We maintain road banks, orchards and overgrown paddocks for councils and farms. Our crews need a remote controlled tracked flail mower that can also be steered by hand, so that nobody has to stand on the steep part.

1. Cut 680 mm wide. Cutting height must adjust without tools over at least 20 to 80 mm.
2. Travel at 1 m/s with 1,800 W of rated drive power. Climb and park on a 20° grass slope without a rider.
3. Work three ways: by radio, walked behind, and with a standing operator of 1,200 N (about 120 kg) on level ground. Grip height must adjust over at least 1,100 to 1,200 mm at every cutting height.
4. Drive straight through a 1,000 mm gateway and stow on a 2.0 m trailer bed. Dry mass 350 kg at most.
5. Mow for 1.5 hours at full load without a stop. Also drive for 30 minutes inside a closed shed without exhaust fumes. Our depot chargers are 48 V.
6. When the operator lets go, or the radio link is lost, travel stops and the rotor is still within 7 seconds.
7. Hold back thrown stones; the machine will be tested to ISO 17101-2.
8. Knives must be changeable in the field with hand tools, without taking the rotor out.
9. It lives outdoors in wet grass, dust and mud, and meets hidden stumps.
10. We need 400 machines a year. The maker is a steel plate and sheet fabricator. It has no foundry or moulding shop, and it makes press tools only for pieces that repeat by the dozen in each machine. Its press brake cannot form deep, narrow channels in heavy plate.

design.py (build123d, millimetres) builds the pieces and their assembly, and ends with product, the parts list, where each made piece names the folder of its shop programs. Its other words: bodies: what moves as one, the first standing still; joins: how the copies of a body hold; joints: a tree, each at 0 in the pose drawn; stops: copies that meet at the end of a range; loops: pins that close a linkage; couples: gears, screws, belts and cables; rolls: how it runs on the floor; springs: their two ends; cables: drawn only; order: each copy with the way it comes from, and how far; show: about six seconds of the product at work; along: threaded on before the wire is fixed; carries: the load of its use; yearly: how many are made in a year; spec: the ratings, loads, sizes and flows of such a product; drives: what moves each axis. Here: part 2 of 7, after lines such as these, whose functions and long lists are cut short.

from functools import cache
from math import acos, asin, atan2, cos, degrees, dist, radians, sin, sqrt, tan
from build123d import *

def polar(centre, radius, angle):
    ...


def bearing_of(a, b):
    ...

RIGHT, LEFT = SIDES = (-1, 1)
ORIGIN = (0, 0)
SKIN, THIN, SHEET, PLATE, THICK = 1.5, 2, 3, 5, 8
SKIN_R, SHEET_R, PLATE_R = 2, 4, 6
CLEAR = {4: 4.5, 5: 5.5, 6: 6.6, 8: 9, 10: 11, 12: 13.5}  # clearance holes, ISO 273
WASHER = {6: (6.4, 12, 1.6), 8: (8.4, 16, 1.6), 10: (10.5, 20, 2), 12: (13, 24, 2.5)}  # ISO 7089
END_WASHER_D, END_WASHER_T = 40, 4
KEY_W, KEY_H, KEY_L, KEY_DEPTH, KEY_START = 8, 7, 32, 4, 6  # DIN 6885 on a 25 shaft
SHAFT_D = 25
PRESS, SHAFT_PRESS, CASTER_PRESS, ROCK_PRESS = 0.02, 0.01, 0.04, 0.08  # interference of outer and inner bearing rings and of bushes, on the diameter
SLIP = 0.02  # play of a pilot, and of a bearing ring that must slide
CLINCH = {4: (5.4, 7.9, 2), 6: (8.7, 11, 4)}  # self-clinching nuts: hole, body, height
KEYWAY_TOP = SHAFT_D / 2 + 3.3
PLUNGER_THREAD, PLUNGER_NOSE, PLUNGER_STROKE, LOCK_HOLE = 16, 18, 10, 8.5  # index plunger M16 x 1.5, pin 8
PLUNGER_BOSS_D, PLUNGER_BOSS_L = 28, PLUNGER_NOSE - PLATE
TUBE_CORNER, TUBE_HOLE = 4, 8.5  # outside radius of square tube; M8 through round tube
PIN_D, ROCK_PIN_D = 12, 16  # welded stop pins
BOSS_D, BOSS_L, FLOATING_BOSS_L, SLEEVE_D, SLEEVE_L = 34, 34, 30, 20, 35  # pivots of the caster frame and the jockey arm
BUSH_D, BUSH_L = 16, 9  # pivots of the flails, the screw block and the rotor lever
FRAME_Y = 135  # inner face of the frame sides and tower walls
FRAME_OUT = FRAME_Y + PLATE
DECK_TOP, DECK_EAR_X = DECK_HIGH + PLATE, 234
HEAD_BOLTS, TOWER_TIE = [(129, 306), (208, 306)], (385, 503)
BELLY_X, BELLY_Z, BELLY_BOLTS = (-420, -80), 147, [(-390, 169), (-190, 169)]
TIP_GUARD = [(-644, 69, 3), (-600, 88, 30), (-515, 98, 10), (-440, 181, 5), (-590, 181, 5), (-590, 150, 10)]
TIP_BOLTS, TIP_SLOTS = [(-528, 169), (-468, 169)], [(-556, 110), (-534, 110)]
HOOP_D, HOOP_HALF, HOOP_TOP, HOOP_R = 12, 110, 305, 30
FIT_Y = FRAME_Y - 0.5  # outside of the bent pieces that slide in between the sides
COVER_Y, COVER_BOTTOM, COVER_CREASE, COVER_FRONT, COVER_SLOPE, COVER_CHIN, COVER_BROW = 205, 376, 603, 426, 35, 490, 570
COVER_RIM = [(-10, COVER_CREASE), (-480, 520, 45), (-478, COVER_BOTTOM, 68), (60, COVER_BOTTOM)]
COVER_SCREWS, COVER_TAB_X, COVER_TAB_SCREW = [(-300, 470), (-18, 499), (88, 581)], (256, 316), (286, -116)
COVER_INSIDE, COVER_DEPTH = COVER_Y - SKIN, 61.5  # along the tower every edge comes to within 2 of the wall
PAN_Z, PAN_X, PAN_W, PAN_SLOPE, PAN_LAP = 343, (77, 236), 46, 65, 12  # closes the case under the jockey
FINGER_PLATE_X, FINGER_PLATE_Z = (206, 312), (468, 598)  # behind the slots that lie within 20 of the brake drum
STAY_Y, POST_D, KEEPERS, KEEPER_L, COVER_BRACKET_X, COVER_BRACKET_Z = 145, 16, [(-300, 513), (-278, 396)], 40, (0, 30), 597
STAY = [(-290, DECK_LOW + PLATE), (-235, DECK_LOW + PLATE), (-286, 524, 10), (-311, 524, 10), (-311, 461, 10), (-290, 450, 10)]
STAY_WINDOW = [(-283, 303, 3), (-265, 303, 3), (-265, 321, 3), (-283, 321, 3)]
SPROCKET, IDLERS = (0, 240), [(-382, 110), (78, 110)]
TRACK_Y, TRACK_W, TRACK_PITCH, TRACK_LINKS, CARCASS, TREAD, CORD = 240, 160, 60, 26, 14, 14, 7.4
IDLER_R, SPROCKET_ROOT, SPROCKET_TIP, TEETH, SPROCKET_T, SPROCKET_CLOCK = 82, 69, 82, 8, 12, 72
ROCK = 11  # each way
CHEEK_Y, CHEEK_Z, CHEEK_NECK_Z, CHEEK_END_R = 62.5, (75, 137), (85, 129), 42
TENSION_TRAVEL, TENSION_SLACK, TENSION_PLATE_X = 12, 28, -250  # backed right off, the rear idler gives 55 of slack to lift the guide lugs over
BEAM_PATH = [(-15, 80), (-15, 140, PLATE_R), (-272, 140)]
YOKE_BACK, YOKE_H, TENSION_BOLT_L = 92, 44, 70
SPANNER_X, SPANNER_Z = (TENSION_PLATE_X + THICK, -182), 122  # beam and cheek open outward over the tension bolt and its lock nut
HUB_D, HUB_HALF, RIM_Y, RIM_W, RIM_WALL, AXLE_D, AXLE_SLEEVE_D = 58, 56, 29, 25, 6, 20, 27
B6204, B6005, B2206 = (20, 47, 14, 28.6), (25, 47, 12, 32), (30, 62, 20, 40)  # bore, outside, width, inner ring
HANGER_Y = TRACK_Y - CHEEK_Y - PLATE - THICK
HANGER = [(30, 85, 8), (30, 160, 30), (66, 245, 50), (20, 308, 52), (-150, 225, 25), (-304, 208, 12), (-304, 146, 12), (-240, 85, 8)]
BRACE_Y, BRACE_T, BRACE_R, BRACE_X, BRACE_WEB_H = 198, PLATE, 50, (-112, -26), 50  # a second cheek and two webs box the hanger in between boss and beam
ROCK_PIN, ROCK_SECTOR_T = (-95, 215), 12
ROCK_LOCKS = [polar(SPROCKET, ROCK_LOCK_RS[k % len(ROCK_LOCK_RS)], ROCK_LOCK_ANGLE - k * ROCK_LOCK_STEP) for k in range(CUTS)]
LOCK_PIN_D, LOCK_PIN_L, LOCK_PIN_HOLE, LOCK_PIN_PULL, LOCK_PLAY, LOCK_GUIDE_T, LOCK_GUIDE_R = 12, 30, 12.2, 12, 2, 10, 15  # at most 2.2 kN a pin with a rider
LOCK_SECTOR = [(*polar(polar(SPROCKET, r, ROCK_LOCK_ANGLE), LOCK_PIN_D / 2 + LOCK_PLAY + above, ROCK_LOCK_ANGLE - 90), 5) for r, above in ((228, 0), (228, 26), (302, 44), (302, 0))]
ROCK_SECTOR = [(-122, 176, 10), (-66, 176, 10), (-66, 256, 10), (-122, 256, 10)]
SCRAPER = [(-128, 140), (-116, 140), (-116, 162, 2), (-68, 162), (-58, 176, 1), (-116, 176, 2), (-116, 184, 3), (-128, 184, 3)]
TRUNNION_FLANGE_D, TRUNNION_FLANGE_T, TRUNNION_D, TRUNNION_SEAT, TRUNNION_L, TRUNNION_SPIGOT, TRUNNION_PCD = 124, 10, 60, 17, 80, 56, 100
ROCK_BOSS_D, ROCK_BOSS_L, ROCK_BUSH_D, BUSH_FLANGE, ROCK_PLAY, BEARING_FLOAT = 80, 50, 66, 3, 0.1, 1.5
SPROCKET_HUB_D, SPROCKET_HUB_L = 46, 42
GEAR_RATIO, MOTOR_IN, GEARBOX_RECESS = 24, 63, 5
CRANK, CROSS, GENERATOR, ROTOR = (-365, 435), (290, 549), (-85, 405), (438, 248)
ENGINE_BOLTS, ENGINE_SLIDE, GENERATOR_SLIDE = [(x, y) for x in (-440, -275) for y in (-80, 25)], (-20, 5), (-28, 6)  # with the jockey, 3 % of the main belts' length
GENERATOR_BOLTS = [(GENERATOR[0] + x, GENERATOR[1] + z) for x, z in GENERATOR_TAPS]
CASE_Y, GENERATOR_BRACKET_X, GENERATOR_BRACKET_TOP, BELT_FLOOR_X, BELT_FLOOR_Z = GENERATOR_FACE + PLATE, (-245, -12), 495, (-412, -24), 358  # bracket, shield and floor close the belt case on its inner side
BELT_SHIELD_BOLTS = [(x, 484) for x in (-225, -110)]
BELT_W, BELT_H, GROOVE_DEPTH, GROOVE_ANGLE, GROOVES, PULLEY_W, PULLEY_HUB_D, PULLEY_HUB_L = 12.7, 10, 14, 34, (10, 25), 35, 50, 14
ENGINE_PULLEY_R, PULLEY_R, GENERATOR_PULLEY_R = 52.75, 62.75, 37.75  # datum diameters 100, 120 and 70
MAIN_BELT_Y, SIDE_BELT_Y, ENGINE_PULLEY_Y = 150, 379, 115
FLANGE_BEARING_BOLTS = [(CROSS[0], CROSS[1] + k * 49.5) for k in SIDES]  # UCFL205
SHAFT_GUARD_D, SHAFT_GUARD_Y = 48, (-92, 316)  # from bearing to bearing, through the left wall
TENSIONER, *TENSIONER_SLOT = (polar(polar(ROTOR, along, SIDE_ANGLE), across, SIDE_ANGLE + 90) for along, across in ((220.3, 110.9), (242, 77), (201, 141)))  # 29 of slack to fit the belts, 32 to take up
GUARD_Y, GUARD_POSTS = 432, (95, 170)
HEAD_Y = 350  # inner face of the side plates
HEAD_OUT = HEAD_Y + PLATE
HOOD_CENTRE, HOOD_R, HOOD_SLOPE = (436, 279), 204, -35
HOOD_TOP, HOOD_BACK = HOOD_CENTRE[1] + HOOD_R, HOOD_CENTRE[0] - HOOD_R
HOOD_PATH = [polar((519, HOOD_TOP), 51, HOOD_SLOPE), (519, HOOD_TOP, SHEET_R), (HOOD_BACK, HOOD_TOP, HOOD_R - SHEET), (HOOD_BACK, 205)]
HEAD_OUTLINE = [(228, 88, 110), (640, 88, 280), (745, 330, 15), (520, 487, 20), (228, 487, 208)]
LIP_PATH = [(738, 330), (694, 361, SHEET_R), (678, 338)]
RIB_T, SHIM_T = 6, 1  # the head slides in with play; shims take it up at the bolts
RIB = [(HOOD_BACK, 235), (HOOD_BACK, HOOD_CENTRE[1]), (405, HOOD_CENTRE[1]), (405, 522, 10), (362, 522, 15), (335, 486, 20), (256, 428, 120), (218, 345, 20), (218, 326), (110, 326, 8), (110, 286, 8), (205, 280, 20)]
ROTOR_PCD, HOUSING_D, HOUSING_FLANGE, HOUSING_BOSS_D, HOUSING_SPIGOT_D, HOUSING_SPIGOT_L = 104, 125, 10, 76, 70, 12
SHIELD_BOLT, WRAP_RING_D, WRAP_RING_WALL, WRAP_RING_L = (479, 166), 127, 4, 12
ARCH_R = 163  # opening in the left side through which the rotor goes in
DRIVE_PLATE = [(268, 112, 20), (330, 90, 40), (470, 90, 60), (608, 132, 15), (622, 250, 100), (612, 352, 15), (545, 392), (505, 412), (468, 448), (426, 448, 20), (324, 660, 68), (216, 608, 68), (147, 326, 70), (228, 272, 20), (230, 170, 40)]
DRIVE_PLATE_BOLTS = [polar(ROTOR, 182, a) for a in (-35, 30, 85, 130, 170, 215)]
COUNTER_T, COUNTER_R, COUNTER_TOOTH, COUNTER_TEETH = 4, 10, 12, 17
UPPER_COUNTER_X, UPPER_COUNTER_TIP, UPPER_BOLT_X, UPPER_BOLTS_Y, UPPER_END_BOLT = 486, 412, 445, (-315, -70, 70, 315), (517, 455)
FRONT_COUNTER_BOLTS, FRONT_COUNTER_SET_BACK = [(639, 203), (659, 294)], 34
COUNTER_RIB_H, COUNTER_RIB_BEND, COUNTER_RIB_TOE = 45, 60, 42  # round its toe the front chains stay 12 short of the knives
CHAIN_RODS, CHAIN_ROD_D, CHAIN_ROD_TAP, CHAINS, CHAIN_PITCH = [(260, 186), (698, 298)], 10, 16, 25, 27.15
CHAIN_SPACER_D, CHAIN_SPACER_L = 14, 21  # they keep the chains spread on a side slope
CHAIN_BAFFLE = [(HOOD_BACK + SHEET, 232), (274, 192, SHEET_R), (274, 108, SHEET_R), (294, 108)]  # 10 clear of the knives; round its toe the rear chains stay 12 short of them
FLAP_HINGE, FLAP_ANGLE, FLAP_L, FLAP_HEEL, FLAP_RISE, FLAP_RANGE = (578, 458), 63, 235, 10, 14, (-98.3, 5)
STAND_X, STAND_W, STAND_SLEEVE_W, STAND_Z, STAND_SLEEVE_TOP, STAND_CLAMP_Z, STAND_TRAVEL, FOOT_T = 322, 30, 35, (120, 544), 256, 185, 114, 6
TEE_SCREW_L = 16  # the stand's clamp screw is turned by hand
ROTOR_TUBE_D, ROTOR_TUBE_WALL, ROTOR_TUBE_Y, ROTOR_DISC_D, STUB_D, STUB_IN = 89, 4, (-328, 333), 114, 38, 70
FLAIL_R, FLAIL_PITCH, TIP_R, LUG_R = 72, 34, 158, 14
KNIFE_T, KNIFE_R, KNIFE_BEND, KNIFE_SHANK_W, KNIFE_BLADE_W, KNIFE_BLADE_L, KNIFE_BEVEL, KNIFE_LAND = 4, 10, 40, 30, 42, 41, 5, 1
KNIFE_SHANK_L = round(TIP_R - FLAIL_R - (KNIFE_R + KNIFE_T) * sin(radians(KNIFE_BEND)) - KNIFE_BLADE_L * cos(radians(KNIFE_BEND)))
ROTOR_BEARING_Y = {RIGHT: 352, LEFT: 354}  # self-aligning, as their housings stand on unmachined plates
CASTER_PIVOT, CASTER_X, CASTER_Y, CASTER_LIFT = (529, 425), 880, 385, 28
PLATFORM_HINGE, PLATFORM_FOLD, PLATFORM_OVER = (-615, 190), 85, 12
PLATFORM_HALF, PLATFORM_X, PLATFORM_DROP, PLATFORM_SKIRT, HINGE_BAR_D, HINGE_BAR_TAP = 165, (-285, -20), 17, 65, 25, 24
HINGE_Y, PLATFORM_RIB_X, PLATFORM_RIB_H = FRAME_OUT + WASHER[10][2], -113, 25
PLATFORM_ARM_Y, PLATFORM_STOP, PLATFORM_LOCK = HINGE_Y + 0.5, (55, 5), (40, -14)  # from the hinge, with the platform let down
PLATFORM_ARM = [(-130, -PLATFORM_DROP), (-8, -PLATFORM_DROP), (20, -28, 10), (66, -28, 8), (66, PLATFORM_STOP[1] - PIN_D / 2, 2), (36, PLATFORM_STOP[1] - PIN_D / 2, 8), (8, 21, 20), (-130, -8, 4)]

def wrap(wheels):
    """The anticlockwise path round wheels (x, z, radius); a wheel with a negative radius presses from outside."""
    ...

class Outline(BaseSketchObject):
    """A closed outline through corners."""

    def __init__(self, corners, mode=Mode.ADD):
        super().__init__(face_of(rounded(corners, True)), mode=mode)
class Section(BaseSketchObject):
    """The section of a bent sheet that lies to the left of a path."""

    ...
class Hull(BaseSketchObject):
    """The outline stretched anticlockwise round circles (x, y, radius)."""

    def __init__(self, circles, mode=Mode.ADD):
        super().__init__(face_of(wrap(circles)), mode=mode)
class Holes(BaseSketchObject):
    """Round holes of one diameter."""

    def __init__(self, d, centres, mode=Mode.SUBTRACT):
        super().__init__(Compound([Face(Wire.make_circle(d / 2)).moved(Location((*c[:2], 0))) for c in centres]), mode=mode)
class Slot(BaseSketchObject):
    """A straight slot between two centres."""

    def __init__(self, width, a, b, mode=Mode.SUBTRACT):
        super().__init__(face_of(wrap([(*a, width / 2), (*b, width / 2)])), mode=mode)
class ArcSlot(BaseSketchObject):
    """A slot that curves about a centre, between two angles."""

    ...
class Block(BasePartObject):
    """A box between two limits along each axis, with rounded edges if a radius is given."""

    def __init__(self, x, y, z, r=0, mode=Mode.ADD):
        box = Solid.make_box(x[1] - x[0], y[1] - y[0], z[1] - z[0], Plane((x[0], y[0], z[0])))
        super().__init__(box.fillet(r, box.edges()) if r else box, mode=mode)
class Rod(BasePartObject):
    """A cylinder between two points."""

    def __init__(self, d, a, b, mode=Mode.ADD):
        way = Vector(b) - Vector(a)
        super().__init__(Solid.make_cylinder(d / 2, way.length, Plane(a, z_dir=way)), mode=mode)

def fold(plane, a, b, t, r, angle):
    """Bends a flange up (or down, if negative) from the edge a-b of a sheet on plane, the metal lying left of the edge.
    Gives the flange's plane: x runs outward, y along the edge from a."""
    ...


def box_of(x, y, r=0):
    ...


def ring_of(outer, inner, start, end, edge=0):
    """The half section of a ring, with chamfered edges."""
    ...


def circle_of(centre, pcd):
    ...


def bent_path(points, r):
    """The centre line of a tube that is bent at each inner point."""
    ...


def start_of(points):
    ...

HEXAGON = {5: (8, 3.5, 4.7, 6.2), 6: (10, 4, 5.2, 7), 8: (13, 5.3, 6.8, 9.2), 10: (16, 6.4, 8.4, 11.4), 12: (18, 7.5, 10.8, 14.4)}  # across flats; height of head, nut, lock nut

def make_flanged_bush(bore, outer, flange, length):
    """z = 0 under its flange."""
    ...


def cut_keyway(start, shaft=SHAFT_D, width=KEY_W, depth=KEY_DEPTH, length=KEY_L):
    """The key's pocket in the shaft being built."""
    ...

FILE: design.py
def make_cover_pan():
    """Its outer wall leans out under the cover's edge."""
    floor, (rear, front), inner, slope = Plane.XY.offset(PAN_Z), PAN_X, COVER_DEPTH - COVER_INSIDE, radians(PAN_SLOPE)
    outer, length, bend = inner - PAN_W, front - rear, SKIN + SKIN_R
    wall = (COVER_DEPTH - PAN_W - bend) / cos(slope)  # flat length, up to the cover
    back, ahead = wall * cos(slope), 10  # how far its ends lean out, to the rim and to the hood
    with BuildPart() as p:
        with BuildSketch(floor):
            Outline(box_of(PAN_X, (outer, inner)))
        extrude(amount=SKIN)
        flank = fold(floor, (rear + 2, outer), (front, outer), SKIN, SKIN_R, PAN_SLOPE)
        with BuildSketch(flank):
            Outline([ORIGIN, (wall, -back), (wall, length + ahead), (0, length - 2)])
        extrude(amount=SKIN)
        with BuildSketch(fold(flank, (wall, -back), (wall, length + ahead), SKIN, SKIN_R, 90 - PAN_SLOPE)):
            Outline(box_of((0, PAN_LAP), (0, back + length + ahead)))
        extrude(amount=SKIN)
        end = (COVER_BOTTOM - PAN_Z - bend) / sin(slope)
        with BuildSketch(fold(floor, (rear, inner), (rear, outer + 2), SKIN, SKIN_R, PAN_SLOPE)):
            Outline([ORIGIN, (end, 0), (end, PAN_W + back - 1), (0, PAN_W - 2)])
        extrude(amount=SKIN)
    return p.part


def make_finger_plate():
    with BuildPart() as p:
        with BuildSketch():
            Outline(box_of(FINGER_PLATE_X, FINGER_PLATE_Z, 10))
        extrude(amount=-SKIN)
    return p.part


def make_generator_bracket():
    """The generator slides on it to tension its belt."""
    (rear, front), top = GENERATOR_BRACKET_X, GENERATOR_BRACKET_TOP
    edge = front - PLATE - PLATE_R
    with BuildPart() as p:
        with BuildSketch():
            Outline([(-165, DECK_TOP), (edge, DECK_TOP), (edge, top), (rear, top, 4), (rear, BELT_FLOOR_Z - 4, 4), (-184, BELT_FLOOR_Z - 4, 10)])
            Slot(2 * GENERATOR_PULLEY_R + 4.5, *((GENERATOR[0] + way, GENERATOR[1]) for way in GENERATOR_SLIDE))
            for x, z in GENERATOR_BOLTS:
                Slot(CLEAR[8], *((x + way, z) for way in GENERATOR_SLIDE))
            Holes(CLINCH[6][0], BELT_SHIELD_BOLTS)
        extrude(amount=PLATE)
        with BuildSketch(fold(Plane.XY, (edge, DECK_TOP), (edge, top), PLATE, PLATE_R, 90)):
            Outline(box_of((0, 25), (0, top - DECK_TOP)))
        extrude(amount=PLATE)
    return p.part


def make_belt_shield():
    """Closes the belt case toward the cylinder, up to the cover's rim."""
    rear, front, low, step = -283, GENERATOR_BRACKET_X[1], BELT_SHIELD_BOLTS[0][1] - 10, GENERATOR_BRACKET_TOP + 3
    under_rim = lambda x: (x, COVER_CREASE - 5 + (x - COVER_RIM[0][0]) * tan(radians(bearing_of(COVER_RIM[1], COVER_RIM[0]))), 4)
    with BuildPart() as p:
        with BuildSketch():
            Outline([(-262, low, 4), (front - 14, low, 4), (front - 14, step), (front, step, 4), under_rim(front), under_rim(rear), (rear, 530, 10)])
            Holes(CLEAR[6], BELT_SHIELD_BOLTS)
        extrude(amount=THIN)
    return p.part


def make_belt_floor():
    """Closes the belt case under the generator's belt."""
    floor, bend = Plane.XY.offset(BELT_FLOOR_Z), THIN + SKIN_R
    rear, front, outer, lip = BELT_FLOOR_X[0] + bend, BELT_FLOOR_X[1], bend - STAY_Y, COVER_BOTTOM - 2 - BELT_FLOOR_Z - bend
    with BuildPart() as p:
        with BuildSketch(floor):
            Outline(box_of((rear, front), (outer, -CASE_Y)))
        extrude(amount=THIN)
        for a, b in (((rear + 2, outer), (front, outer)), ((rear, -CASE_Y), (rear, outer + 2))):
            with BuildSketch(fold(floor, a, b, THIN, SKIN_R, 90)):
                Outline(box_of((0, lip), (0, dist(a, b))))
            extrude(amount=THIN)
    return p.part


def make_cover_stay():
    with BuildPart() as p:
        with BuildSketch():
            Outline(STAY)
            Outline(STAY_WINDOW, Mode.SUBTRACT)
        extrude(amount=PLATE)
    return p.part


def make_cover_bracket():
    """Reaches over the belts to the cover's two front screws."""
    shelf, (rear, front), edge = Plane.XY.offset(COVER_BRACKET_Z), COVER_BRACKET_X, PLATE + PLATE_R - COVER_INSIDE
    (drop, along), (down_to, forward) = screws = [(COVER_BRACKET_Z - PLATE_R - z, x - rear) for x, z in COVER_SCREWS[1:]]
    with BuildPart() as p:
        with BuildSketch(shelf):
            Outline(box_of(COVER_BRACKET_X, (edge, -FRAME_OUT)))
        extrude(amount=PLATE)
        with BuildSketch(fold(shelf, (rear, edge), (front, edge), PLATE, PLATE_R, -90)):
            Outline([ORIGIN, (36, 0), (drop - 14, along - 13, 12), (drop + 13, along - 13, 10), (drop + 13, along + 14, 10), (44, front - rear, 10), (down_to + 13, forward + 13, 10),
                     (down_to - 12, forward + 13, 10), (down_to - 12, forward - 13, 10), (20, front - rear, 4), (0, front - rear)])
            Holes(CLINCH[6][0], screws)
        extrude(amount=PLATE)
    return p.part


def tapped_post(length):
    with BuildPart() as p:
        with BuildSketch(Plane.XZ):
            Outline([ORIGIN, (POST_D / 2, 0), (POST_D / 2, length, -0.5), (3, length), (3, length - 15), (0, length - 15)])
        revolve(axis=Axis.Z)
    return p.part


COVER_POST_L, GUARD_POST_L = COVER_Y - SKIN - STAY_Y - PLATE, GUARD_Y - HEAD_OUT - PLATE


def make_cover_post():
    return tapped_post(COVER_POST_L)


def make_guard_post():
    return tapped_post(GUARD_POST_L)


def make_belly_plate():
    top = BELLY_BOLTS[0][1] + 14
    with BuildPart() as p:
        with BuildSketch(Plane.YZ.offset(BELLY_X[0])):
            Section([(-FIT_Y, top), (-FIT_Y, BELLY_Z, SHEET_R), (FIT_Y, BELLY_Z, SHEET_R), (FIT_Y, top)], SHEET)
        extrude(amount=BELLY_X[1] - BELLY_X[0])
        with BuildSketch(Plane.XZ):
            Holes(CLINCH[6][0], BELLY_BOLTS, Mode.ADD)
        extrude(amount=FRAME_Y, both=True, mode=Mode.SUBTRACT)
    return p.part


def make_tip_guard():
    with BuildPart() as p:
        with BuildSketch():
            Outline(TIP_GUARD)
            Holes(CLEAR[8], TIP_BOLTS)
            for foot in TIP_SLOTS:
                Slot(9, foot, polar(foot, 42, 52))
        extrude(amount=PLATE)
    return p.part


def tapped_bar(d, length, thread, depth):
    """Round bar from z = 0, tapped at both ends."""
    with BuildPart() as p:
        Rod(d, (0, 0, 0), (0, 0, length))
        Rod(thread, (0, 0, 0), (0, 0, depth), Mode.SUBTRACT)
        Rod(thread, (0, 0, length), (0, 0, length - depth), Mode.SUBTRACT)
    return p.part


def make_hinge_bar():
    return tapped_bar(HINGE_BAR_D, 2 * FRAME_Y, 10, HINGE_BAR_TAP)


HOOP_PATH = [(0, -HOOP_HALF, 0), *[(0, s * HOOP_HALF, HOOP_TOP - PLATFORM_HINGE[1] - HINGE_BAR_D / 2) for s in SIDES], (0, HOOP_HALF, 0)]


def make_hoop():
    """The folded platform leans on it."""
    with BuildPart() as p:
        with BuildSketch(start_of(HOOP_PATH)):
            Circle(HOOP_D / 2)
        sweep(path=bent_path(HOOP_PATH, HOOP_R))
    return p.part


def plain_pin(d, length):
    with BuildPart() as p:
        with BuildSketch(Plane.XZ):
            Outline([ORIGIN, (d / 2, 0, -0.5), (d / 2, length, -1), (0, length)])
        revolve(axis=Axis.Z)
    return p.part


def make_platform_stop():
    return plain_pin(PIN_D, PLATFORM_ARM_Y + THICK - FRAME_Y)


def make_belt_keeper():
    """Two of them make the slack belts lift off the engine's pulley."""
    return plain_pin(PIN_D, KEEPER_L)


def make_rock_stop():
    return plain_pin(ROCK_PIN_D, HANGER_Y + THICK - FRAME_OUT - 2)


def make_rock_sector():
    middle = bearing_of(SPROCKET, ROCK_PIN)
    with BuildPart() as p:
        with BuildSketch():
            Outline(ROCK_SECTOR)
            ArcSlot(ROCK_PIN_D + 0.6, SPROCKET, dist(SPROCKET, ROCK_PIN), middle - ROCK + 0.17, middle + ROCK - 0.17)
        extrude(amount=ROCK_SECTOR_T)
    return p.part


def make_lock_sector():
    """Its straight lower edge comes down on the lock pin, in whichever row that stands."""
    with BuildPart() as p:
        with BuildSketch():
            Outline(LOCK_SECTOR)
        extrude(amount=ROCK_SECTOR_T)
    return p.part


def turned_ring(outer, inner, length, edge=0.5):
    with BuildPart() as p:
        with BuildSketch(Plane.XZ):
            Outline(ring_of(outer, inner, 0, length, edge))
        revolve(axis=Axis.Z)
    return p.part


def sawn_tube(outer, wall, length):
    with BuildPart() as p:
        with BuildSketch():
            Circle(outer / 2)
            Holes(outer - 2 * wall, [ORIGIN])
        extrude(amount=length)
    return p.part


def cut_disc(outer, inner, t):
    with BuildPart() as p:
        with BuildSketch():
            Circle(outer / 2)
            Holes(inner, [ORIGIN])
        extrude(amount=t)
    return p.part


def make_plunger_boss():
    return turned_ring(PLUNGER_BOSS_D, PLUNGER_THREAD, PLUNGER_BOSS_L)


def make_shaft_guard():
    return sawn_tube(SHAFT_GUARD_D, SHEET, SHAFT_GUARD_Y[1] - SHAFT_GUARD_Y[0])


def make_end_washer():
    return cut_disc(END_WASHER_D, CLEAR[10], END_WASHER_T)


def make_pivot_boss():
    return turned_ring(BOSS_D, SLEEVE_D, BOSS_L)


def make_floating_boss():
    """The caster frame is located on the right; this one takes up the scatter of its width."""
    return turned_ring(BOSS_D, SLEEVE_D, FLOATING_BOSS_L)


def make_pivot_sleeve():
    return turned_ring(SLEEVE_D - 0.2, 12.5, SLEEVE_L)


@cache
def make_pivot_bush():
    return turned_ring(BUSH_D, 10.2, BUSH_L, 0.3)


# ---------------------------------------------------------------- platform, drawn let down about its hinge


def make_platform():
    tread, half, (rear, front) = Plane.XY.offset(-PLATFORM_DROP - SHEET), PLATFORM_HALF - SHEET - SHEET_R, PLATFORM_X
    skirt, length = PLATFORM_SKIRT - SHEET - SHEET_R, front - rear
    with BuildPart() as p:
        with BuildSketch(tread):
            Outline(box_of(PLATFORM_X, (-half, half)))
            with Locations(((rear + front) / 2, 0)), GridLocations(42, 40, 6, 7):
                Circle(7, mode=Mode.SUBTRACT)
        extrude(amount=SHEET)
        for s in SIDES:
            ends = [(rear, s * half), (front, s * half)][::-s]
            along = (lambda u: u) if s == RIGHT else (lambda u: length - u)  # from the rear edge
            with BuildSketch(fold(tread, *ends, SHEET, SHEET_R, -90)):
                Outline([(0, along(0)), (skirt, along(32), 15), (skirt, along(length + 22), 5), (6, along(length + 22), 5), (0, along(length))])
                Holes(9, [(x, along(80 + 46 * k)) for x in (16, 40) for k in range(4)])
            extrude(amount=SHEET)
        with BuildSketch(fold(tread, (rear, half - 6), (rear, 6 - half), SHEET, SHEET_R, -90)):
            Outline(box_of((0, 16), (0, 2 * half - 12)))
        extrude(amount=SHEET)
    return p.part


def make_platform_rib():
    half = PLATFORM_HALF - SHEET - SHEET_R
    with BuildPart() as p:
        with BuildSketch():
            Outline([(-half, 0), (-half, -10), (40 - half, -PLATFORM_RIB_H, 10), (half - 40, -PLATFORM_RIB_H, 10), (half, -10), (half, 0)])
        extrude(amount=PLATE)
    return p.part


def make_platform_arm():
    with BuildPart() as p:
        with BuildSketch():
            Outline(PLATFORM_ARM)
            Holes(BUSH_D + 0.3, [ORIGIN])
            Holes(LOCK_HOLE, [PLATFORM_LOCK])
        extrude(amount=THICK)
    return p.part


# ---------------------------------------------------------------- tracks


def track_loop(outward):
    return [(*IDLERS[0], IDLER_R + outward), (*IDLERS[1], IDLER_R + outward), (*SPROCKET, SPROCKET_ROOT + outward)]


@cache
def make_track():
    """Bought rubber track, drawn in the side view about its middle plane."""
    cord = wrap(track_loop(CORD))
    length = sum(e.length for e in cord)
    first = sum(e.length for e in cord[:4]) + radians(SPROCKET_CLOCK - bearing_of(SPROCKET, tuple(cord[4] @ 0))) * (SPROCKET_ROOT + CORD)

    def links(phase):
        """Places on the inner face: x along the track, y across, z inward."""
        for k in range(TRACK_LINKS):
            run = (first + (k + phase) * length / TRACK_LINKS) % length
            for edge in cord:
                if run <= edge.length:
                    way = edge % (run / edge.length)
                    inward = Vector(0, 0, 1).cross(way)
                    yield Location(Plane(edge @ (run / edge.length) + inward * CORD, x_dir=way, z_dir=inward))
                    break
                run -= edge.length

    def tread(s):
        with BuildPart() as lug:
            with BuildSketch(Plane.XY.offset(3 - CARCASS)):
                Outline([(x, s * y) for x, y in [(-14, 14), (14, 14), (14, 34), (23, 38), (23, 58), (14, 62), (14, TRACK_W / 2), (-14, TRACK_W / 2)]])
            with BuildSketch(Plane.XY.offset(-CARCASS - TREAD)):
                Outline([(x, s * y) for x, y in [(-7, 19), (7, 19), (7, 39), (17, 42), (17, 54), (7, 57), (7, TRACK_W / 2 - 3), (-7, TRACK_W / 2 - 3)]])
            loft(ruled=True)
        return lug.part

    with BuildPart() as guide:
        for s in SIDES:
            with BuildSketch(Plane.XZ.offset(s * 18)):
                Outline([(-12, -3), (12, -3), (6, 18), (-6, 18)])
            extrude(amount=7, both=True)
    with BuildPart() as p:
        with BuildSketch():
            Hull(track_loop(CARCASS))
            Hull(track_loop(0), Mode.SUBTRACT)
        extrude(amount=TRACK_W / 2, both=True)
        for piece, phase in ((tread(RIGHT), 0.5), (tread(LEFT), 0), (guide.part, 0.5)):
            with Locations(*links(phase)):
                add(piece)
        with Locations(*links(0)):
            Block((-16, 16), (-8, 8), (-CARCASS - 1, 4), mode=Mode.SUBTRACT)
        Block((-600, 300), (-10, 0), (-TRACK_W, TRACK_W), mode=Mode.SUBTRACT)
    return p.part


def make_track_cheek():
    (rear, z), (front, _) = IDLERS
    with BuildPart() as p:
        with BuildSketch():
            Outline(box_of((rear, front), CHEEK_NECK_Z))
            Outline([(rear + 70, z), (rear + 85, CHEEK_Z[0]), (front - 85, CHEEK_Z[0]), (front - 70, z), (front - 85, CHEEK_Z[1]), (rear + 85, CHEEK_Z[1])])
            Holes(2 * CHEEK_END_R, IDLERS, Mode.ADD)
            Outline([(SPANNER_X[0], CHEEK_Z[1]), (SPANNER_X[0], SPANNER_Z, 3), (SPANNER_X[1] - 8, SPANNER_Z, 15), (SPANNER_X[1], CHEEK_Z[1])], Mode.SUBTRACT)
            Holes(CLEAR[10], IDLERS[1:])
            Slot(CLEAR[10], (rear - TENSION_TRAVEL, z), (rear + TENSION_SLACK, z))
        extrude(amount=PLATE)
    return p.part


def track_beam(s):
    with BuildPart() as p:
        with BuildSketch():
            Section(BEAM_PATH, PLATE)
        extrude(amount=CHEEK_Y, both=True)
        with BuildSketch(Plane.XZ):
            Outline(box_of(SPANNER_X, (0, -2 * s * CHEEK_Y), 5))
        extrude(amount=-BEAM_PATH[2][1], mode=Mode.SUBTRACT)
    return p.part


def make_right_track_beam():
    return track_beam(RIGHT)


def make_left_track_beam():
    return track_beam(LEFT)


def make_tension_plate():
    with BuildPart() as p:
        with BuildSketch():
            Outline(box_of((-CHEEK_Y, CHEEK_Y), (BEAM_PATH[0][1], BEAM_PATH[1][1] - PLATE)))
            Holes(CLEAR[12], [(0, IDLERS[0][1])])
        extrude(amount=THICK)
    return p.part


def make_track_hanger():
    with BuildPart() as p:
        with BuildSketch():
            Outline(HANGER)
            Holes(ROCK_BOSS_D + 0.4, [SPROCKET])
            Holes(ROCK_PIN_D + 0.2, [ROCK_PIN])
            Holes(LOCK_PIN_HOLE, ROCK_LOCKS)
            Holes(28, BELLY_BOLTS[1:])  # for the spanner
        extrude(amount=THICK)
    return p.part


BEAM_TOP = BEAM_PATH[2][1]


def make_hanger_brace():
    (rear, front), shoulder = BRACE_X, BEAM_TOP + BRACE_WEB_H
    with BuildPart() as p:
        with BuildSketch():
            Outline([(rear, BEAM_TOP), (front, BEAM_TOP), (front, shoulder - 20, 20), polar(SPROCKET, BRACE_R, -45), polar(SPROCKET, BRACE_R, 130), (rear, shoulder + 10, 10)])
            Holes(2 * BRACE_R, [SPROCKET], Mode.ADD)
            Holes(ROCK_BOSS_D + 0.4, [SPROCKET])
        extrude(amount=BRACE_T)
    return p.part


def make_hanger_web():
    with BuildPart() as p:
        with BuildSketch():
            Rectangle(BRACE_Y - HANGER_Y - THICK, BRACE_WEB_H, align=(Align.CENTER, Align.MIN))
        extrude(amount=PLATE)
    return p.part


def make_lock_guide():
    """Doubles the hanger, so that the lock pin is held close to the sector."""
    with BuildPart() as p:
        with BuildSketch():
            Hull([(*ROCK_LOCKS[k], LOCK_GUIDE_R) for k in (0, 6, 8, 2)])
            Holes(LOCK_PIN_HOLE, ROCK_LOCKS)
        extrude(amount=LOCK_GUIDE_T)
    return p.part


def make_lock_pin():
    """Bought; z = 0 under its collar."""
    r = LOCK_PIN_D / 2
    with BuildPart() as p:
        with BuildSketch(Plane.XZ):  # the two balls that lock it behind the guide, until its button is pressed, are left out
            Outline([(0, -LOCK_PIN_L), (r, -LOCK_PIN_L, -1), (r, 0), (10, 0), (10, 4, 1), (7, 8, 3), (7, 22, 3), (13, 26, 1.5), (13, 31, 3), (5, 31), (5, 36, 2), (0, 36)])
        revolve(axis=Axis.Z)
    return p.part


def make_mud_scraper():
    with BuildPart() as p:
        with BuildSketch():
            Outline(SCRAPER)
        extrude(amount=THICK / 2, both=True)
    return p.part


def make_rock_boss():
    """Bored when the track frame has been welded."""
    return turned_ring(ROCK_BOSS_D, ROCK_BUSH_D - ROCK_PRESS, ROCK_BOSS_L, 1)


def make_rock_bush():
    """Its bore is turned large by what the press fit closes it."""
    return make_flanged_bush(TRUNNION_D + ROCK_PRESS, ROCK_BUSH_D, 76, 20)


def make_tension_yoke():
    """Pushes the rear axle back; its origin lies on that axle."""
    half = CHEEK_Y - 0.5
    with BuildPart() as p:
        with BuildSketch(Plane.XZ):
            Section([(-8, -half), (YOKE_BACK, -half, PLATE_R), (YOKE_BACK, half, PLATE_R), (-8, half)], PLATE)
        extrude(amount=YOKE_H / 2, both=True)
        with BuildSketch():
            Slot(AXLE_SLEEVE_D + 0.4, (-0.2, 0), (-30, 0), Mode.ADD)
        extrude(amount=half, both=True, mode=Mode.SUBTRACT)
    return p.part


def make_idler_hub():
    seat, floor = (B6204[1] - PRESS) / 2, HUB_HALF - B6204[2]
    with BuildPart() as p:
        with BuildSketch(Plane.XZ):
            Outline([(seat, -HUB_HALF, -0.5), (HUB_D / 2, -HUB_HALF, -1), (HUB_D / 2, HUB_HALF, -1), (seat, HUB_HALF, -0.5), (seat, floor), (seat - 3.5, floor), (seat - 3.5, -floor), (seat, -floor)])
        revolve(axis=Axis.Z)
    return p.part


@cache
def make_idler_disc():
    return cut_disc(2 * (IDLER_R - RIM_WALL) - 0.4, HUB_D + 0.4, SHEET)


@cache
def make_idler_rim():
    return sawn_tube(2 * IDLER_R, RIM_WALL, RIM_W)


def make_idler_axle():
    """The inner rings slide on, and are clamped by the sleeves."""
    end, shoulder, r = CHEEK_Y - 0.5, HUB_HALF - B6204[2], (AXLE_D - SLIP) / 2
    half = [(0, end - 22), (5, end - 22), (5, end), (r, end, -1), (r, shoulder), (12.5, shoulder)]
    with BuildPart() as p:
        with BuildSketch(Plane.XZ):
            Outline([*half, *[(c[0], -c[1], *c[2:]) for c in half[::-1]]])
        revolve(axis=Axis.Z)
    return p.part


@cache
def make_axle_sleeve():
    return turned_ring(AXLE_SLEEVE_D, AXLE_D + 0.2, CHEEK_Y - HUB_HALF, 0.3)


TRUNNION_CLIP = TRUNNION_SEAT + ROCK_BOSS_L + 2 * BUSH_FLANGE + 0.3


def make_trunnion():
    """Carries the track frame outside and the sprocket shaft's bearing inside; z = 0 on the frame side. The gearbox locates the shaft, so the bearing floats in its seat."""
    r, seat, floor = (TRUNNION_D - ROCK_PLAY) / 2, (B6005[1] + SLIP) / 2, TRUNNION_L - B6005[2] - BEARING_FLOAT
    pilot, spigot = (TRUNNION_SPIGOT - SLIP) / 2, PLATE + GEARBOX_RECESS - 1  # through the frame side into the gearbox's recess
    with BuildPart() as p:
        with BuildSketch(Plane.XZ):
            Outline([(20, -spigot), (pilot, -spigot, -1), (pilot, 0), (TRUNNION_FLANGE_D / 2, 0, -1), (TRUNNION_FLANGE_D / 2, TRUNNION_FLANGE_T, -1), (35, TRUNNION_FLANGE_T), (35, TRUNNION_SEAT),
                     (r, TRUNNION_SEAT), (r, TRUNNION_CLIP), (28.5, TRUNNION_CLIP), (28.5, TRUNNION_CLIP + 2.15), (r, TRUNNION_CLIP + 2.15),  # groove for DIN 471 60
                     (r, TRUNNION_L, -0.5), (seat, TRUNNION_L, -0.5), (seat, floor), (20, floor)])
        revolve(axis=Axis.Z)
        with BuildSketch():
            Holes(CLEAR[10], circle_of(ORIGIN, TRUNNION_PCD), Mode.ADD)
        extrude(amount=TRUNNION_FLANGE_T, mode=Mode.SUBTRACT)
    return p.part


def make_sprocket():
    with BuildPart() as p:
        with BuildSketch():
            Circle(SPROCKET_ROOT)
            with PolarLocations(0, TEETH):
                Outline([(SPROCKET_ROOT - 4, -13), (SPROCKET_TIP, -5, 3), (SPROCKET_TIP, 5, 3), (SPROCKET_ROOT - 4, 13)])
            Holes(SPROCKET_HUB_D + 0.4, [ORIGIN])
            for k in range(4):
                ArcSlot(19, ORIGIN, 45, 90 * k - 17, 90 * k + 17)
        extrude(amount=SPROCKET_T)
    return p.part


def make_sprocket_hub():
    nose = B6005[3] / 2 - 0.5  # bears on the inner ring only; the keyway opens it
    with BuildPart() as p:
        with BuildSketch(Plane.XZ):
            Outline([(SHAFT_D / 2, 0, -0.5), (nose, 0), (nose, 3), (SPROCKET_HUB_D / 2, 3, -1), (SPROCKET_HUB_D / 2, SPROCKET_HUB_L, -1), (SHAFT_D / 2, SPROCKET_HUB_L, -0.5)])
        revolve(axis=Axis.Z)
        Block((0, KEYWAY_TOP), (-KEY_W / 2, KEY_W / 2), (0, SPROCKET_HUB_L), mode=Mode.SUBTRACT)
    return p.part


# The bought gearmotor: z = 0 on its flange, the motor pointing back
OUTPUT_END = PLATE + TRUNNION_L + SPROCKET_HUB_L - 1
OUTPUT_KEY = PLATE + TRUNNION_L + KEY_START
MOTOR_AXIS = Plane((-70, 0, -MOTOR_IN), x_dir=(0, 1, 0), z_dir=(-1, 0, 0))


def make_gearbox():
    with BuildPart() as p:
        with BuildSketch():
            Outline([(-70, -66, 8), (66, -66, 36), (66, 66, 36), (-70, 66, 8)])
        extrude(amount=-122)
        Rod(116, (0, 0, -90), (0, 0, -26), Mode.SUBTRACT)
        Rod(30.1, (0, 0, -26), (0, 0, 0), Mode.SUBTRACT)
        Rod(TRUNNION_SPIGOT, (0, 0, -GEARBOX_RECESS), (0, 0, 0), Mode.SUBTRACT)  # H7
        Rod(36, (-70, 0, -MOTOR_IN), (-30, 0, -MOTOR_IN), Mode.SUBTRACT)
        with BuildSketch():
            Holes(10, circle_of(ORIGIN, TRUNNION_PCD), Mode.ADD)
        extrude(amount=-20, mode=Mode.SUBTRACT)
    return p.part


def make_output_shaft():
    seat = PLATE + TRUNNION_L - B6005[2]
    with BuildPart() as p:
        with BuildSketch(Plane.XZ):
            Outline([(0, -45), (55, -45, -6), (55, -30), (15, -30), (15, seat), (SHAFT_D / 2, seat), (SHAFT_D / 2, OUTPUT_END, -1), (5, OUTPUT_END), (5, OUTPUT_END - 24), (0, OUTPUT_END - 24)])
        revolve(axis=Axis.Z)
        cut_keyway(OUTPUT_KEY)
    return p.part


def make_motor_stator():
    with BuildPart() as p:
        with BuildSketch(Plane.XZ):
            Outline([(7.05, 0), (52, 0), (52, 12), (49, 12), (49, 133), (52, 133), (52, 145, -3), (7.05, 145), (7.05, 127), (28.5, 127), (28.5, 18), (7.05, 18)])
        revolve(axis=Axis.Z)
        with PolarLocations(0, 12):
            Block((48, 52), (-1.5, 1.5), (12, 133))
    return p.part


def make_motor_rotor():
    with BuildPart() as p:
        with BuildSketch(Plane.XZ):
            Outline([(0, -34), (17, -34, -3), (17, -12), (7, -12), (7, 22), (28, 22), (28, 122), (7, 122), (7, 175), (0, 175)])
        revolve(axis=Axis.Z)
    return p.part


def make_motor_brake():
    with BuildPart() as p:
        with BuildSketch(Plane.XZ):
            Outline([(7.05, 145), (41, 145), (41, 192, 5), (0, 192), (0, 177), (7.05, 177)])
        revolve(axis=Axis.Z)
        Block((-22, 22), (-4, 4), (192, 200), 2)  # hand release for towing
    return p.part


# ---------------------------------------------------------------- cutting head

ROTOR_BOLTS = circle_of(ROTOR, ROTOR_PCD)


def head_side(s):
    with BuildPart() as p:
        with BuildSketch():
            Outline(HEAD_OUTLINE)
            Holes(30, [FLAP_HINGE], Mode.ADD)
            Holes(CLEAR[8], [FLAP_HINGE, UPPER_END_BOLT, *FRONT_COUNTER_BOLTS])
            Holes(CLEAR[6], CHAIN_RODS)
            Holes(CLEAR[12], [CASTER_PIVOT])
            if s == RIGHT:
                Holes(HOUSING_SPIGOT_D + 0.3, [ROTOR])
                Holes(CLEAR[10], ROTOR_BOLTS)
                Holes(CLEAR[8], [SHIELD_BOLT])
            else:
                Holes(2 * ARCH_R, [ROTOR])
                Outline(box_of((ROTOR[0] - 95, ROTOR[0] + 95), (0, ROTOR[1])), Mode.SUBTRACT)
                Holes(CLEAR[8], DRIVE_PLATE_BOLTS)
        extrude(amount=PLATE)
    return p.part


def make_right_head_side():
    return head_side(RIGHT)


def make_left_head_side():
    return head_side(LEFT)

def make_hood():
    with BuildPart() as p:
        with BuildSketch(Plane.XZ):
            Section(HOOD_PATH, SHEET)
        extrude(amount=HEAD_Y, both=True)
        with BuildSketch(Plane.XY.offset(HOOD_TOP)):
            Holes(CLEAR[8], [(UPPER_BOLT_X, y) for y in UPPER_BOLTS_Y], Mode.ADD)
        extrude(amount=-SHEET, mode=Mode.SUBTRACT)
    return p.part


def make_front_lip():
    with BuildPart() as p:
        with BuildSketch(Plane.XZ):
            Section(LIP_PATH, SHEET)
        extrude(amount=HEAD_Y, both=True)
    return p.part


def make_head_rib():
    with BuildPart() as p:
        with BuildSketch():
            Outline(RIB)
            Holes(2 * HOOD_R, [HOOD_CENTRE])
            Holes(CLEAR[12], [*HEAD_BOLTS, TOWER_TIE])
        extrude(amount=RIB_T)
    return p.part


@cache
def make_shim():
    """Bought; its slot opens to +y."""
    with BuildPart() as p:
        with BuildSketch():
            Outline(box_of((-15, 15), (-22, 15), 3))
            Slot(13, ORIGIN, (0, 20))
        extrude(amount=SHIM_T)
    return p.part


def make_drive_plate():
    with BuildPart() as p:
        with BuildSketch():
            Outline(DRIVE_PLATE)
            Holes(HOUSING_SPIGOT_D + 0.3, [ROTOR])
            Holes(CLEAR[10], ROTOR_BOLTS)
            Holes(CLEAR[8], [SHIELD_BOLT, *DRIVE_PLATE_BOLTS])
            Holes(SHAFT_D + 7, [CROSS])
            Holes(CLEAR[12], FLANGE_BEARING_BOLTS)
            Holes(20, CHAIN_RODS[:1])
            Slot(CLEAR[10], *TENSIONER_SLOT)
        extrude(amount=PLATE)
    return p.part


def make_wrap_shield():
    """Nut plate of a bearing housing; the wrap ring stands on it."""
    with BuildPart() as p:
        with BuildSketch():
            Hull([(*ROTOR, WRAP_RING_D / 2 + 7), (*SHIELD_BOLT, 13)])
            Holes(HOUSING_SPIGOT_D + 0.3, [ROTOR])
            Holes(10, ROTOR_BOLTS)
            Holes(8, [SHIELD_BOLT])
        extrude(amount=THICK)
    return p.part


def make_wrap_ring():
    return sawn_tube(WRAP_RING_D, WRAP_RING_WALL, WRAP_RING_L)


def bearing_housing(seat, height, inside):
    """z = 0 on the plate that carries it."""
    with BuildPart() as p:
        with BuildSketch(Plane.XZ):
            Outline([(seat, -HOUSING_SPIGOT_L, -0.5), (HOUSING_SPIGOT_D / 2, -HOUSING_SPIGOT_L, -0.5), (HOUSING_SPIGOT_D / 2, 0), (HOUSING_D / 2, 0), (HOUSING_D / 2, HOUSING_FLANGE, -1.5),
                     (HOUSING_BOSS_D / 2, HOUSING_FLANGE), (HOUSING_BOSS_D / 2, height, -3), *inside])
        revolve(axis=Axis.Z)
        with BuildSketch():
            Holes(CLEAR[10], circle_of(ORIGIN, ROTOR_PCD), Mode.ADD)
        extrude(amount=HOUSING_FLANGE, mode=Mode.SUBTRACT)
    return p.part


def make_right_bearing_housing():
    """Closed. Its seat is a sliding fit without a shoulder, so the bearing floats."""
    r = (B2206[1] + SLIP) / 2
    return bearing_housing(r, 30, [(0, 30), (0, 24), (r, 24)])


LEFT_SEAT = ROTOR_BEARING_Y[LEFT] - HEAD_OUT - PLATE


def make_left_bearing_housing():
    """Its bearing is located by the lip and a DIN 472 circlip."""
    r, floor = (B2206[1] - PRESS) / 2, LEFT_SEAT + B2206[2]
    return bearing_housing(r, floor + 3, [(26, floor + 3), (26, floor), (r, floor), (r, LEFT_SEAT), (32.5, LEFT_SEAT), (32.5, LEFT_SEAT - 2.15), (r, LEFT_SEAT - 2.15)])


def teeth(edge, half):
    """Corners of a toothed edge at x = edge, running in y; the teeth point to +x."""
    pitch = 2 * half / COUNTER_TEETH
    return [(edge - depth, -half + (k + at) * pitch) for k in range(COUNTER_TEETH) for at, depth in ((0.1, COUNTER_TOOTH), (0.3, 0), (0.7, 0), (0.9, COUNTER_TOOTH))]


COUNTER_Y = HEAD_Y - WASHER[8][2]  # they go in with play, and are packed with a washer at each bolt
COUNTER_HALF = COUNTER_Y - COUNTER_T - COUNTER_R


def make_upper_counter_knife():
    """Hangs from the hood; drawn on its toothed web, x pointing down from the hood and z forward."""
    top, tip, half = COUNTER_T + COUNTER_R, HOOD_TOP - SHEET - UPPER_COUNTER_TIP, COUNTER_HALF
    bolt, tab = HOOD_TOP - SHEET - UPPER_END_BOLT[1], (top, top + 26)
    with BuildPart() as p:
        with BuildSketch():
            Outline([(top, -half), (tip - COUNTER_TOOTH, -half), *teeth(tip, half), (tip - COUNTER_TOOTH, half), (top, half)])
        extrude(amount=COUNTER_T)
        with BuildSketch(fold(Plane.XY, (top, half - 4), (top, 4 - half), COUNTER_T, COUNTER_R, -90)):
            reach = UPPER_COUNTER_X - COUNTER_R - UPPER_BOLT_X
            Outline(box_of((0, reach + 12), (0, 2 * half - 8)))
            Holes(CLEAR[8], [(reach, half - 4 + y) for y in UPPER_BOLTS_Y])
        extrude(amount=COUNTER_T)
        for s in SIDES:
            ends = [(x, s * half) for x in tab][::-s]
            with BuildSketch(fold(Plane.XY, *ends, COUNTER_T, COUNTER_R, 90)):
                reach = UPPER_END_BOLT[0] - UPPER_COUNTER_X - top
                Outline([ORIGIN, (reach + 11, 0, 5), (reach + 11, tab[1] - tab[0], 5), (0, tab[1] - tab[0])])
                Holes(CLEAR[8], [(reach, abs(bolt - ends[0][0]))])
            extrude(amount=COUNTER_T)
    return p.part


FRONT_COUNTER_SPAN = dist(*FRONT_COUNTER_BOLTS)


def make_front_counter_knife():
    """Drawn on its toothed web, x pointing down from the upper bolt and z forward."""
    top, foot, half = -14, FRONT_COUNTER_SPAN + 14, COUNTER_HALF
    with BuildPart() as p:
        with BuildSketch():
            Outline([(top, -half), (foot + 2, -half), *teeth(foot + 2 + COUNTER_TOOTH, half), (foot + 2, half), (top, half)])
        extrude(amount=COUNTER_T)
        for s in SIDES:
            with BuildSketch(fold(Plane.XY, *[(top, s * half), (foot, s * half)][::-s], COUNTER_T, COUNTER_R, 90)):
                reach = FRONT_COUNTER_SET_BACK - COUNTER_T - COUNTER_R
                Outline([ORIGIN, (reach + 12, 0, 8), (reach + 12, foot - top, 8), (0, foot - top)])
                Holes(CLEAR[8], [(reach, -top), (reach, foot)])
            extrude(amount=COUNTER_T)
    return p.part


def make_counter_rib():
    """Stiffens the front counter-knife against stumps, and keeps the front chains out of the flails."""
    half = COUNTER_Y - COUNTER_T - 0.2
    with BuildPart() as p:
        with BuildSketch():
            Outline([(-half, 0, -COUNTER_R), (half, 0, -COUNTER_R), (half, COUNTER_RIB_H), (-half, COUNTER_RIB_H)])
        extrude(amount=PLATE)
        with BuildSketch(fold(Plane.XY, (half, COUNTER_RIB_H), (-half, COUNTER_RIB_H), PLATE, COUNTER_R, COUNTER_RIB_BEND)):
            Outline([ORIGIN, (COUNTER_RIB_TOE, 0, 3), (COUNTER_RIB_TOE, 2 * half, 3), (0, 2 * half)])
        extrude(amount=PLATE)
    return p.part


def make_chain_rod():
    return tapped_bar(CHAIN_ROD_D, 2 * HEAD_Y, 6, CHAIN_ROD_TAP)


def make_chain_baffle():
    with BuildPart() as p:
        with BuildSketch(Plane.XZ):
            Section(CHAIN_BAFFLE, SHEET)
        extrude(amount=HEAD_Y, both=True)
    return p.part


@cache
def make_chain_spacer():
    return sawn_tube(CHAIN_SPACER_D, SKIN, CHAIN_SPACER_L)


@cache
def make_chain(links):
    """Long links of 6 mm chain hanging from a rod along y."""
    wire, r, pitch = 6, 9, 42.4
    with BuildPart() as p:
        for k in range(links):
            top = CHAIN_ROD_D / 2 + wire / 2 - r - k * pitch
            with BuildPart(mode=Mode.PRIVATE) as link:
                with BuildSketch():
                    Slot(2 * r + wire, (0, top), (0, top - 30), Mode.ADD)
                    Slot(2 * r - wire, (0, top), (0, top - 30))
                extrude(amount=wire / 2, both=True)
                chamfer(link.edges().filter_by(Axis.Z, reverse=True), 1.7)
            add((Plane.YZ if k % 2 else Plane.XZ) * link.part)
    return p.part


FLAP_HALF = HEAD_Y - WASHER[8][2]


def make_flap():
    """Its origin lies on the hinge."""
    sheet, half = Plane.XY.offset(FLAP_RISE), FLAP_HALF - THIN - SKIN_R
    with BuildPart() as p:
        with BuildSketch(sheet):
            Outline([(-FLAP_HEEL, -half), (FLAP_L, -half), (FLAP_L, half), (-FLAP_HEEL, half)])
        extrude(amount=THIN)
        for s in SIDES:
            along = (lambda u: u + FLAP_HEEL) if s == RIGHT else (lambda u: FLAP_L - u)  # from the hinge
            with BuildSketch(fold(sheet, *[(-FLAP_HEEL, s * half), (FLAP_L, s * half)][::-s], THIN, SKIN_R, -90)):
                hinge = FLAP_RISE - SKIN_R
                Outline([(0, along(-FLAP_HEEL)), (hinge + 12, along(-FLAP_HEEL), 10), (hinge + 12, along(FLAP_L), 20), (0, along(FLAP_L))])
                Holes(CLEAR[8], [(hinge, along(0))])
            extrude(amount=THIN)
        with BuildSketch(fold(sheet, (FLAP_L, 5 - half), (FLAP_L, half - 5), THIN, SKIN_R, -90)):
            Outline(box_of((0, 10), (0, 2 * half - 10)))
        extrude(amount=THIN)
    return p.part


STAND_STOP_Z = STAND_SLEEVE_TOP + STAND_TRAVEL + HEXAGON[6][0] / 2  # an M6 bolt meets the sleeve with a flat of its head


def square_tube(width, length, hole, start, end):
    """Square tube from z = 0, with one hole."""
    with BuildPart() as p:
        with BuildSketch():
            RectangleRounded(width, width, TUBE_CORNER)
            RectangleRounded(width - 2 * THIN, width - 2 * THIN, TUBE_CORNER - THIN, mode=Mode.SUBTRACT)
        extrude(amount=length)
        Rod(hole, start, end, Mode.SUBTRACT)
    return p.part


def make_stand():
    return square_tube(STAND_W, STAND_Z[1] - STAND_Z[0], CLEAR[6], *[(s * STAND_W, 0, STAND_STOP_Z - STAND_Z[0]) for s in SIDES])


def make_stand_sleeve():
    return square_tube(STAND_SLEEVE_W, STAND_SLEEVE_TOP - STAND_Z[0], CLEAR[10], *[(0, y, STAND_CLAMP_Z - STAND_Z[0]) for y in (-STAND_SLEEVE_W, 0)])


def make_stand_foot():
    with BuildPart() as p:
        with BuildSketch():
            Outline(box_of((-32, 32), (-30, STAND_W / 2 + 1), 4))
            Holes(8, [ORIGIN])  # drain
        extrude(amount=-FOOT_T)
    return p.part


def make_tee_screw():
    """Bought; z = 0 under its hub."""
    with BuildPart() as p:
        with BuildSketch(Plane.XZ):
            Outline([(0, -TEE_SCREW_L), (5, -TEE_SCREW_L, -0.6), (5, 0), (10, 0), (10, 26, 2), (0, 26)])
        revolve(axis=Axis.Z)
        Block((-35, 35), (-6, 6), (12, 28), 5)
    return p.part


# ---------------------------------------------------------------- rotor


def make_rotor_tube():
    return sawn_tube(ROTOR_TUBE_D, ROTOR_TUBE_WALL, ROTOR_TUBE_Y[1] - ROTOR_TUBE_Y[0])


def make_rotor_end_disc():
    return cut_disc(ROTOR_DISC_D, STUB_D + 0.3, THICK)


def make_rotor_inner_disc():
    return cut_disc(ROTOR_TUBE_D - 2 * ROTOR_TUBE_WALL - 0.4, STUB_D + 0.3, THICK)


def stub_corners(s, end):
    """A stub shaft up to the end of its journal, with a DIN 471 groove; z = 0 on its shoulder."""
    r, clip, start = (B2206[0] + SHAFT_PRESS) / 2, B2206[2], abs(ROTOR_TUBE_Y[s > 0]) - STUB_IN - ROTOR_BEARING_Y[s]
    return [(0, start), (STUB_D / 2, start, -1), (STUB_D / 2, 0, -0.5), (r, 0), (r, clip), (14.3, clip), (14.3, clip + 1.6), (r, clip + 1.6), (r, end, -0.5)]


def make_right_stub_shaft():
    with BuildPart() as p:
        with BuildSketch(Plane.XZ):
            Outline([*stub_corners(RIGHT, B2206[2] + 5), (0, B2206[2] + 5)])
        revolve(axis=Axis.Z)
    return p.part


STUB_SHOULDER = SIDE_BELT_Y - ROTOR_BEARING_Y[LEFT]


def make_left_stub_shaft():
    end = STUB_SHOULDER + PULLEY_W + PULLEY_HUB_L
    with BuildPart() as p:
        with BuildSketch(Plane.XZ):
            Outline([*stub_corners(LEFT, STUB_SHOULDER), (SHAFT_D / 2, STUB_SHOULDER), (SHAFT_D / 2, end, -1), (0, end)])
        revolve(axis=Axis.Z)
        cut_keyway(STUB_SHOULDER + KEY_START)
    return p.part


@cache
def make_rotor_lug():
    with BuildPart() as p:
        with BuildSketch():
            Outline([(30, -24), (FLAIL_R + LUG_R, -LUG_R + 1, 10), (FLAIL_R + LUG_R, LUG_R - 1, 10), (30, 24)])
            Holes(ROTOR_TUBE_D, [ORIGIN])
            Holes(10.3, [(FLAIL_R, 0)])
        extrude(amount=PLATE)
    return p.part


BALANCE_BAR = (15, 30, 190)  # thick, wide, long: makes up for the one pair more in the first row


def make_balance_bar():
    with BuildPart() as p:
        with BuildSketch():
            Outline(box_of((ROTOR_TUBE_D / 2, ROTOR_TUBE_D / 2 + BALANCE_BAR[0]), (-BALANCE_BAR[1] / 2, BALANCE_BAR[1] / 2)))
        extrude(amount=BALANCE_BAR[2] / 2, both=True)
    return p.part


KNIFE_HOLE = (Pos(0, 0, KNIFE_T + KNIFE_R) * Rot(0, KNIFE_BEND, 0) * Pos(-KNIFE_SHANK_L, 0, -KNIFE_T - KNIFE_R))  # on the shank's back


@cache
def make_y_knife(bevelled=True):
    """Half of a Y, drawn on its blade. Both edges are ground, so it can be turned round when one is blunt."""
    shank, blade = KNIFE_SHANK_W / 2, KNIFE_BLADE_W / 2
    with BuildPart() as p:
        with BuildSketch():
            Outline([(0, -shank), (4, -shank), (10, -blade), (KNIFE_BLADE_L, -blade), (KNIFE_BLADE_L, blade), (10, blade), (4, shank), (0, shank)])
        extrude(amount=KNIFE_T)
        if bevelled:
            with BuildSketch(Plane.YZ):
                for s in SIDES:
                    Outline([(s * blade, KNIFE_LAND), (s * blade, KNIFE_T), (s * (blade - KNIFE_BEVEL), KNIFE_T)])
            extrude(amount=KNIFE_BLADE_L, mode=Mode.SUBTRACT)
        with BuildSketch(fold(Plane.XY, (0, shank), (0, -shank), KNIFE_T, KNIFE_R, KNIFE_BEND)):
            Outline([ORIGIN, (KNIFE_SHANK_L + 17, 0, shank), (KNIFE_SHANK_L + 17, 2 * shank, shank), (0, 2 * shank)])
            Holes(BUSH_D + 0.5, [(KNIFE_SHANK_L, shank)])
        extrude(amount=KNIFE_T)
    return p.part
